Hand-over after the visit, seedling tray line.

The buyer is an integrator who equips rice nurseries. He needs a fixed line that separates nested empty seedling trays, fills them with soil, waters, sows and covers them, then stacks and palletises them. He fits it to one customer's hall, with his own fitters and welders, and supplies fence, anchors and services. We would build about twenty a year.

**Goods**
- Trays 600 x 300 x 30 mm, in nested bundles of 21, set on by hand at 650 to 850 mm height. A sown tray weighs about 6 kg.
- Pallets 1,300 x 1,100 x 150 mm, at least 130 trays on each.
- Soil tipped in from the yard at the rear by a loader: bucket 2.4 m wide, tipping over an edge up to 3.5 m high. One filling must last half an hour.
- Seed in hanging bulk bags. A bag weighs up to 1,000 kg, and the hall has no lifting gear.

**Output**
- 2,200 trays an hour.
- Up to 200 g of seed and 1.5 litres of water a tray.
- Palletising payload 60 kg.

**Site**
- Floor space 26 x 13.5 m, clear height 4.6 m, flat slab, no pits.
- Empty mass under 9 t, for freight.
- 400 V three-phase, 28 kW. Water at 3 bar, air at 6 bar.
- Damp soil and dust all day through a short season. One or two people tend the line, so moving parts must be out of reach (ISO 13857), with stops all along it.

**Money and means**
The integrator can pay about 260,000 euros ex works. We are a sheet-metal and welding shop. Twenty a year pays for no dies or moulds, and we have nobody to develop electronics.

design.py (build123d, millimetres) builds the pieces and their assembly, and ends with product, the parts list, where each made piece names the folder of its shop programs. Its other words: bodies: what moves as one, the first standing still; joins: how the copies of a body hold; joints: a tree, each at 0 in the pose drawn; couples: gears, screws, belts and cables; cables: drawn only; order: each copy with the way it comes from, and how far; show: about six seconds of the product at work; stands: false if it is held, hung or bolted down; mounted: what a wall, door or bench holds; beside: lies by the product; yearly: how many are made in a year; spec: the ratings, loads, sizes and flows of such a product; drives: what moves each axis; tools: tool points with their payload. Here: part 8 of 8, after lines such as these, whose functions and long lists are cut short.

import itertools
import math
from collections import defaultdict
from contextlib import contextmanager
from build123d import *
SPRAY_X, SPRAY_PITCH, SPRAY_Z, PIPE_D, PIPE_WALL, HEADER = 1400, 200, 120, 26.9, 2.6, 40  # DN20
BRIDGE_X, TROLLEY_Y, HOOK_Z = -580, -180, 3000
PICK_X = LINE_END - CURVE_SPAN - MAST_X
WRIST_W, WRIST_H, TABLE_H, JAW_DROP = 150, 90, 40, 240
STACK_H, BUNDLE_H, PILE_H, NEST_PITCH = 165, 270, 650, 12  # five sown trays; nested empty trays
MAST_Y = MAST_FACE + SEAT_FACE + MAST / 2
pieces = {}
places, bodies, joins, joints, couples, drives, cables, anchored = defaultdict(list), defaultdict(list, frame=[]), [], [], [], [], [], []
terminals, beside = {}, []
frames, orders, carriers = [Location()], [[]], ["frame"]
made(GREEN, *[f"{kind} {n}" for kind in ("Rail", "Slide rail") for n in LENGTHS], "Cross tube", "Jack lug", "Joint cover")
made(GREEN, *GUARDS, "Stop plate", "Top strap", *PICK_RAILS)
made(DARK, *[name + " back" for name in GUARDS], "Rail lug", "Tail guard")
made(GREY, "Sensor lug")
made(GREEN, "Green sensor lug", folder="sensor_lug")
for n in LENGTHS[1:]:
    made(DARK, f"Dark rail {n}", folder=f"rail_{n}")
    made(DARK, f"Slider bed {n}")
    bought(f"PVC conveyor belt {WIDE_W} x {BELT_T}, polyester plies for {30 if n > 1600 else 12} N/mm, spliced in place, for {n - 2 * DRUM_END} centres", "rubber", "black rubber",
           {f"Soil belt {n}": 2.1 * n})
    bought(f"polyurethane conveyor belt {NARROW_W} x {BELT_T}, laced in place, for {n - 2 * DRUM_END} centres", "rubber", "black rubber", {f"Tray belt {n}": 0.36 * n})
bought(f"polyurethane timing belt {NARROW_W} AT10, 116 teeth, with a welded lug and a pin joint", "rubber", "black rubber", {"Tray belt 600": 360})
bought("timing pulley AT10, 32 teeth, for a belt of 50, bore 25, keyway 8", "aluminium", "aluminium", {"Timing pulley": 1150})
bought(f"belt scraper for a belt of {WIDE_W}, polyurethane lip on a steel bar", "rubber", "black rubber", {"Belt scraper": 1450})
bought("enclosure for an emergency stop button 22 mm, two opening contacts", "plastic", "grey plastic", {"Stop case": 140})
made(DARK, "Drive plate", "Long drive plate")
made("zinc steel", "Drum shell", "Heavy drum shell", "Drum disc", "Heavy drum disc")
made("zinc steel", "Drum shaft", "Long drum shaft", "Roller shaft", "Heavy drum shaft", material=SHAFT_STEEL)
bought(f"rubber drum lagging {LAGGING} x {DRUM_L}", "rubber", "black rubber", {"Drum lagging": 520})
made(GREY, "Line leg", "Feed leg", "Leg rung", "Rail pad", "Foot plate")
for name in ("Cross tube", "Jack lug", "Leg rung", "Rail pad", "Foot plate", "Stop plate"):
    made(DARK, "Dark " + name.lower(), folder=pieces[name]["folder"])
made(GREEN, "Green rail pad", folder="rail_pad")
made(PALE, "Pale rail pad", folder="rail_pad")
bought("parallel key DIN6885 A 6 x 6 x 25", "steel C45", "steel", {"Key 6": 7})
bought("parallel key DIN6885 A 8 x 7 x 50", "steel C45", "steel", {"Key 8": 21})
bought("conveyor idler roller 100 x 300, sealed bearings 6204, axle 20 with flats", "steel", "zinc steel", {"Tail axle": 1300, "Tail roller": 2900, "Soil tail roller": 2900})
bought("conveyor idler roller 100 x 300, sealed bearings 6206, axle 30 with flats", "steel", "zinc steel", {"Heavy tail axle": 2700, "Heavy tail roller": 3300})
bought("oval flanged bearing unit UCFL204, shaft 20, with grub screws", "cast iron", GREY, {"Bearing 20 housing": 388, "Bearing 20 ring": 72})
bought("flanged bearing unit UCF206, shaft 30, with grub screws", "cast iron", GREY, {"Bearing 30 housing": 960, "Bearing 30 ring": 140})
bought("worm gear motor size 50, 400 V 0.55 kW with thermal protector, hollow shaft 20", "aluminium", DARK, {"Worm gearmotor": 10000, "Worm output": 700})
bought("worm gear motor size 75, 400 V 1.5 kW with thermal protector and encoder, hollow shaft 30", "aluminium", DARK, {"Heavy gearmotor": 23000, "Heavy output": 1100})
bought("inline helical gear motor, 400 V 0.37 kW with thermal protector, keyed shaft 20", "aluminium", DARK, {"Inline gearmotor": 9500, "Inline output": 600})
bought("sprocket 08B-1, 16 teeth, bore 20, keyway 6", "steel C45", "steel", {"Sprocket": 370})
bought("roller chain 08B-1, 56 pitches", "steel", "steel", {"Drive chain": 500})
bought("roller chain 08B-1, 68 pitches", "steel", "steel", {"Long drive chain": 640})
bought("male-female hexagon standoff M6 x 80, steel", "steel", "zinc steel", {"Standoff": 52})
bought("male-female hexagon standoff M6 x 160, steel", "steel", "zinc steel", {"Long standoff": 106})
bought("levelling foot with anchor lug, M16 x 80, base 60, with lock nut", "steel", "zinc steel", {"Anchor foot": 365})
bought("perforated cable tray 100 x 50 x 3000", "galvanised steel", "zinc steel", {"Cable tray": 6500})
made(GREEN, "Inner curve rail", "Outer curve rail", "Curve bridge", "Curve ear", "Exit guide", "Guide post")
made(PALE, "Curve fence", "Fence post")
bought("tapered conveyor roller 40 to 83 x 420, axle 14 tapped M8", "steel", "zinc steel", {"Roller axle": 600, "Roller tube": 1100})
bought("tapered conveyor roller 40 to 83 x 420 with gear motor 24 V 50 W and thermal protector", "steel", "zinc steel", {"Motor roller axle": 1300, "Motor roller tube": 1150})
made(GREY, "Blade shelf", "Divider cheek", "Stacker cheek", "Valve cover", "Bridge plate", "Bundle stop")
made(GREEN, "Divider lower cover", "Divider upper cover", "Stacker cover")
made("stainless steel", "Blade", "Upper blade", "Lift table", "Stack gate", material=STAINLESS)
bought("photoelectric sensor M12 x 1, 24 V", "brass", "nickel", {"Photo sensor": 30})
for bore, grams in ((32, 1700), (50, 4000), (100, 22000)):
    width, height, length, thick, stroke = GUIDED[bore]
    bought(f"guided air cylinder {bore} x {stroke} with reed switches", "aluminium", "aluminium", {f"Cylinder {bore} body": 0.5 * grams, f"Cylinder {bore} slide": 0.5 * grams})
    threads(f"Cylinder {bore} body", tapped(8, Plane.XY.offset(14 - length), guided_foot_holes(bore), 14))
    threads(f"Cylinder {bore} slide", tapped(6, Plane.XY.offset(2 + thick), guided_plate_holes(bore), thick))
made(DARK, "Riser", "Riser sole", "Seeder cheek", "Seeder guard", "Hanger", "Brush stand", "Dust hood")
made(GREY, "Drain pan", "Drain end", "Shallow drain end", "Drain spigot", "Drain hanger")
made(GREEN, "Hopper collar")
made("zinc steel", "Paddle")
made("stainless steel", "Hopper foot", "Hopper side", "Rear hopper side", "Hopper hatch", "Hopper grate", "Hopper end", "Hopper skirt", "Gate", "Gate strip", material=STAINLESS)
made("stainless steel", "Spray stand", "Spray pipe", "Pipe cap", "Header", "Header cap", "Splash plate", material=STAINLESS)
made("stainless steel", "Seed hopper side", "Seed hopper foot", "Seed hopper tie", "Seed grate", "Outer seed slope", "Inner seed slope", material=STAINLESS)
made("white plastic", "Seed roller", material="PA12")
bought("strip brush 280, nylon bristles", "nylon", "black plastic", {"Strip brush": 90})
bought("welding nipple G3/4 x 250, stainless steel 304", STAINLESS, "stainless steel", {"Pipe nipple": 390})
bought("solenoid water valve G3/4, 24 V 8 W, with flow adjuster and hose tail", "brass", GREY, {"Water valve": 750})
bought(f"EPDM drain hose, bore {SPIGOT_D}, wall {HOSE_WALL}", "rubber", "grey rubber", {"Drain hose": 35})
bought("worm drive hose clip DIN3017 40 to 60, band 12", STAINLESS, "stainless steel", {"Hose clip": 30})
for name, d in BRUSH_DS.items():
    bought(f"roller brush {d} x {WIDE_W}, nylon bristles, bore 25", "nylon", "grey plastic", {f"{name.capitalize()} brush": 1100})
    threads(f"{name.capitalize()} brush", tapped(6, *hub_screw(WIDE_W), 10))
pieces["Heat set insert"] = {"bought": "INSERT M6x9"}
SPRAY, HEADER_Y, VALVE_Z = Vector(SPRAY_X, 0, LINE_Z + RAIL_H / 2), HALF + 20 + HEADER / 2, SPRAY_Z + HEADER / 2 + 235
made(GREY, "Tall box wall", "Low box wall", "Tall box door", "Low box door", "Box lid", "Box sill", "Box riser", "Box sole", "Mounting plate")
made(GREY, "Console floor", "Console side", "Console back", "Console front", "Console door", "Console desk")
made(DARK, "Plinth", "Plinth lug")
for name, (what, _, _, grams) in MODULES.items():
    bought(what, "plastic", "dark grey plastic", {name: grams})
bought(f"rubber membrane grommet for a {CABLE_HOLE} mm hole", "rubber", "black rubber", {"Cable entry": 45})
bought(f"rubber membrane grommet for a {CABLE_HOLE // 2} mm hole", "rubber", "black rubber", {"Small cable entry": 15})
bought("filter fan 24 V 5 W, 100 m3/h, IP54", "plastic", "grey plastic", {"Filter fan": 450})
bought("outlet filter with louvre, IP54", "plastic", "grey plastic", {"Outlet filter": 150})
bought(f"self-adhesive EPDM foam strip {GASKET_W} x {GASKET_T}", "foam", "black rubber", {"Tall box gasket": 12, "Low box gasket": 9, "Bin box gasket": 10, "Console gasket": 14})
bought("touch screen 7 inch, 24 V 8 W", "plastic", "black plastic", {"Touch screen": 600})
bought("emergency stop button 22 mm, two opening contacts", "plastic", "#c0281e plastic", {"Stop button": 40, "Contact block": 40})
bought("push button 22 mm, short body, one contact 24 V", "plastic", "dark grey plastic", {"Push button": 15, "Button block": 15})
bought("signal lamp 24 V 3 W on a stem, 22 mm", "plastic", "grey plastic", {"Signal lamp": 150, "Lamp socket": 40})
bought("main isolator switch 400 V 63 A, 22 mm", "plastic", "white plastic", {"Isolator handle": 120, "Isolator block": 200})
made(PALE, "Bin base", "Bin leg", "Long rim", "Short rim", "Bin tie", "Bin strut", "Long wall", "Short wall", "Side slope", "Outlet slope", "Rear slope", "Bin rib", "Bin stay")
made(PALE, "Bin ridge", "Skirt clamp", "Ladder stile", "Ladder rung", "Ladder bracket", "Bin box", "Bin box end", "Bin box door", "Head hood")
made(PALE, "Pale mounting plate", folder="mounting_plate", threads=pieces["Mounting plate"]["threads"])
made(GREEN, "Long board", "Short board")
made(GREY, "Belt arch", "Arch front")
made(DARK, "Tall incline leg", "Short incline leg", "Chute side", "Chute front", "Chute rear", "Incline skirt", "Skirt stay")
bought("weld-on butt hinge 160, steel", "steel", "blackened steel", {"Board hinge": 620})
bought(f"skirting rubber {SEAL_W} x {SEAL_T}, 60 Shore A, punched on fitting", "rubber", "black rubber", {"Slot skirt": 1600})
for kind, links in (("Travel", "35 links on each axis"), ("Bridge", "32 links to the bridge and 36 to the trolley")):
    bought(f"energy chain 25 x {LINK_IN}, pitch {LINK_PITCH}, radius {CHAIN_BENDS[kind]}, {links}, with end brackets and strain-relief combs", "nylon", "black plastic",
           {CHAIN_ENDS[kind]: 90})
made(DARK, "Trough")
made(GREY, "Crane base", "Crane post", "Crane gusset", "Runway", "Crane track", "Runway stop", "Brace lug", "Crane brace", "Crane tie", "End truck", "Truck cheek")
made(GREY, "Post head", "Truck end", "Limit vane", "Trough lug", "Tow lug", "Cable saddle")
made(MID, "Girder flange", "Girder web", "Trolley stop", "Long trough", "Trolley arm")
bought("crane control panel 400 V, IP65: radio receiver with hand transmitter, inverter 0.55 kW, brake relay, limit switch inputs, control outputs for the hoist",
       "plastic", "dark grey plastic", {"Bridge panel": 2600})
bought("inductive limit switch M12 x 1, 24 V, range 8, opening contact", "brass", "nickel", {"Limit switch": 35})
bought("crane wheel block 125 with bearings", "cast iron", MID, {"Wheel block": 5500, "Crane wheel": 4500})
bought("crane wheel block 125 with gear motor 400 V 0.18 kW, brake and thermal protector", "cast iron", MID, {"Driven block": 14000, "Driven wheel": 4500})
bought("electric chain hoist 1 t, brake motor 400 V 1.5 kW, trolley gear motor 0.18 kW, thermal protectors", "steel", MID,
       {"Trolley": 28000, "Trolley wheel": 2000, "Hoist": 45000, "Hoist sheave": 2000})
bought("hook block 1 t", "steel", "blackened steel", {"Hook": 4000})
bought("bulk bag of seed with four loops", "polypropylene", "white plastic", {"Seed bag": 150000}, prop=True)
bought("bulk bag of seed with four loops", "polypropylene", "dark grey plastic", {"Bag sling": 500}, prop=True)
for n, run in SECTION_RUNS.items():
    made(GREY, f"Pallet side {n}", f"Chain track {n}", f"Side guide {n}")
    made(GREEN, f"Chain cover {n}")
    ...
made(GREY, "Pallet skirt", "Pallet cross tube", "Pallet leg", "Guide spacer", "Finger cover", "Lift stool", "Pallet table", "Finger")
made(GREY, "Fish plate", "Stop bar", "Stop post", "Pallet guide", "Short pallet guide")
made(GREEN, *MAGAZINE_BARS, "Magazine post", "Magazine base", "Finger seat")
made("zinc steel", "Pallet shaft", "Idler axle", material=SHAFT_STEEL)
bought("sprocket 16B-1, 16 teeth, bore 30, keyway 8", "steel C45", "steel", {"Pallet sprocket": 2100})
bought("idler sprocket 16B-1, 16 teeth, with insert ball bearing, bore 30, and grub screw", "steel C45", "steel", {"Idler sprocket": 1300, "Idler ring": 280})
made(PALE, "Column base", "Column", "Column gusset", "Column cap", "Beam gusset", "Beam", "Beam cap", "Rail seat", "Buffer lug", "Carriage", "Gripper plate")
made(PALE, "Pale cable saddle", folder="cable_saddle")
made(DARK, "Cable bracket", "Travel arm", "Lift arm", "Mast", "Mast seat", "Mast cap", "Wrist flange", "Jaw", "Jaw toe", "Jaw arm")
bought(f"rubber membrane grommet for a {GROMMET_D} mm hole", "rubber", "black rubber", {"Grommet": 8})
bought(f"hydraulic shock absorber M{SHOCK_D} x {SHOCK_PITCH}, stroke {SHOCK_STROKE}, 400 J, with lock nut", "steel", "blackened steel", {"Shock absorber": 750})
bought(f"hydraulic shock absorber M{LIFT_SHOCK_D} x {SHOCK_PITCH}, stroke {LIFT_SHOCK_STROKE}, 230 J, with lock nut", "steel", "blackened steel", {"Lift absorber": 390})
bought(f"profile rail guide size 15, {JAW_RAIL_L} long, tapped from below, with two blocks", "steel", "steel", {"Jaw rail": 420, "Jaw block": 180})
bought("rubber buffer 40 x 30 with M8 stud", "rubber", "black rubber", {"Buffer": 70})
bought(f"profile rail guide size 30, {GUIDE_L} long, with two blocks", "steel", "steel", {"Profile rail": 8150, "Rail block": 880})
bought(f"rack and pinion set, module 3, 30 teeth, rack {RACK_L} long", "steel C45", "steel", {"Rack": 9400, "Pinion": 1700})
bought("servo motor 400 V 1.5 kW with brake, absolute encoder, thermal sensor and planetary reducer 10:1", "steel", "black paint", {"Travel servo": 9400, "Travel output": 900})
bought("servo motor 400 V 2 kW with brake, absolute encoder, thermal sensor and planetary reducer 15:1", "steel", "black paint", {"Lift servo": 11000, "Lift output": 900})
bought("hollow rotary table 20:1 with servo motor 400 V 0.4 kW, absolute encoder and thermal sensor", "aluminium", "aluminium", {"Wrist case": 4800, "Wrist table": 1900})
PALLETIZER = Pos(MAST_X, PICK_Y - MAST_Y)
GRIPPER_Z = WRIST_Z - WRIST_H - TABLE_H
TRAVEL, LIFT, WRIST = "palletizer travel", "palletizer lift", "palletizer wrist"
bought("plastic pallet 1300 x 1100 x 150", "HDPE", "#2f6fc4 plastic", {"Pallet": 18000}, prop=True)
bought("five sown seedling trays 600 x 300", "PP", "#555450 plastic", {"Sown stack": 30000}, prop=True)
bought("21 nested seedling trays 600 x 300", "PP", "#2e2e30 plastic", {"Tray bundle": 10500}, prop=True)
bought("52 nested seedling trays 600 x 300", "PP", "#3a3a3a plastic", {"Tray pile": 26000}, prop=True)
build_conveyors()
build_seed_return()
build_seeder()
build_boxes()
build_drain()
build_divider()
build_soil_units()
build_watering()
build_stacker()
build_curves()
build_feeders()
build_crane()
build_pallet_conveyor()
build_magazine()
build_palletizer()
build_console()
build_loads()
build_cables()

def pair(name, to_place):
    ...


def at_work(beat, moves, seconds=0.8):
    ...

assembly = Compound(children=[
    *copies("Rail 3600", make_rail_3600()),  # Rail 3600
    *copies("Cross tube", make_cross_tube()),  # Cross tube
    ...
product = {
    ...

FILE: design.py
    "pieces": {name: piece for name, piece in pieces.items() if name in places},
    "bodies": dict(bodies),
    "joins": joins,
    "joints": joints,
    "couples": couples,
    "drives": drives,
    # 400 V 3 ph, 50 A, from the hall: isolator, fuses and main contactor in the console (B2), then its breakers (B1), all on 10 mm2.
    #   Servo drive (A3), 16 A: travel and lift with their brakes, wrist; each has a motor cable and an encoder cable.
    #   Its braking resistor takes what the lift gives back when it lowers, and what all three give back in a stop.
    #   Heavy inverters (A1, A2), 16 A each: four pallet sections and the pick belt.
    #   Trunk to the tall box, 20 A: inverters A1 to A3 for the twelve motors from the cross belt to the seeder, and a breaker of 10 A for the crane.
    #   The panel on the crane's bridge has the radio receiver for all three motions. Its inverter drives both bridge motors and its relay their
    #   brakes; each limit switch blocks one direction; a power and a control cable lead to the hoist, which has its own contactors.
    #   Trunk to the low box, 10 A: inverters for the sowing, cover, metering and stacker belts, the cover agitator and brush.
    #   Trunk to the bin box, 16 A: heavy inverters for both floor belts and both inclined belts.
    # 24 V, 40 A, from the console's supply (B3). It hangs on the isolator, ahead of the contactor, and stays on after a stop. It feeds the safety relay,
    #   controller, screens, lamp, valve islands, the five filter fans, and the field modules (console C2, tall box B2). Each of these two has a bus
    #   cable from the controller and a stop cable from the safety relay, and drive
    #   the curves' six motor rollers and the water valve from outputs that the safety relay cuts.
    # Earth: every 400 V cable has its own conductor, from the breaker blocks' earth terminals to each motor, cabinet and frame.
    # The pallet sections index on their encoders, whose wires lie in the motor cables; sections 2 to 4 shuttle the pallet in step, and
    #   come to each row from the same side. One signal cable carries fieldbus, safe torque off and the stop channels.
    # Ten stop buttons lie in the two channels of the safety relay (B2). The drives brake for 0.5 s; then it drops the contactor and every
    #   drive's safe torque off, which lets the brakes fall in, and vents the air at the dump valve.
    # The fence round the palletizer belongs to the site; its gate switch lies in the same two channels
    # Air, 6 bar, from the hall through the dump valve: valve islands in the console (jaws, magazine), the low box (stacker) and the divider.
    #   Every valve keeps its place without power, and pilot check valves hold the jaws and the pallet lift when the air is vented.
    #   The four fingers share one valve; a 5/3 valve stops the pallet lift in mid-stroke.
    "cables": cables,
    "order": orders[0],
    "tools": [{"on": "Gripper plate-1", "at": (PALLETIZER * Pos(0, MAST_Y, GRIPPER_Z - JAW_DROP + STACK_H / 2)).position, "payload_kg": 60},
              {"on": "Hook-1", "at": [BRIDGE_X, TROLLEY_Y, HOOK_Z], "payload_kg": 1000}],
    "show": [
        at_work(1, {TRAVEL: PICK_X, "crane bridge": 250, "crane trolley": 180, "stacker gate": 25, **pair("upper blade", 25)}),
        at_work(2, {LIFT: -780, "hoist sheave": 500, "stacker lift": 50, **pair("lower blade", -25), **pair("stacker blade", -25)}),
        at_work(3, {"right jaw": -23, "left jaw": -23, "pallet lift": 150, **pair("lower blade", 0), **pair("stacker blade", 0)}),
        at_work(4, {LIFT: 100, "stacker lift": 0, "pallet lift": 0, **pair("upper blade", 0)}),
        at_work(5, {TRAVEL: -130, WRIST: 90, "hoist sheave": 0, "stacker gate": 0, **{f"pallet finger {k + 1}": 50 for k in range(4)}}),
        at_work(6, {LIFT: -343, "crane bridge": -150, "crane trolley": -400}),
        at_work(7, {"right jaw": 0, "left jaw": 0}),
        at_work(8, {LIFT: 0, WRIST: 0}),
    ],
    "spec": {
        "grams": 7_500_000,
        "volts": 400,
        "watts": 28_000,
        "flows": [{"of": "water", "bar": 3, "in": SPRAY + Vector(-SPRAY_PITCH / 2, HEADER_Y, VALVE_Z + 180),
                   "out": SPRAY + Vector(SPRAY_PITCH / 2, 0, SPRAY_Z + 1 - PIPE_D / 2), "bore": 1.8}],
    },
    "stands": False,
    "mounted": anchored,  # every base plate, foot and lug takes floor anchors, which belong to the site
    "beside": beside,
}
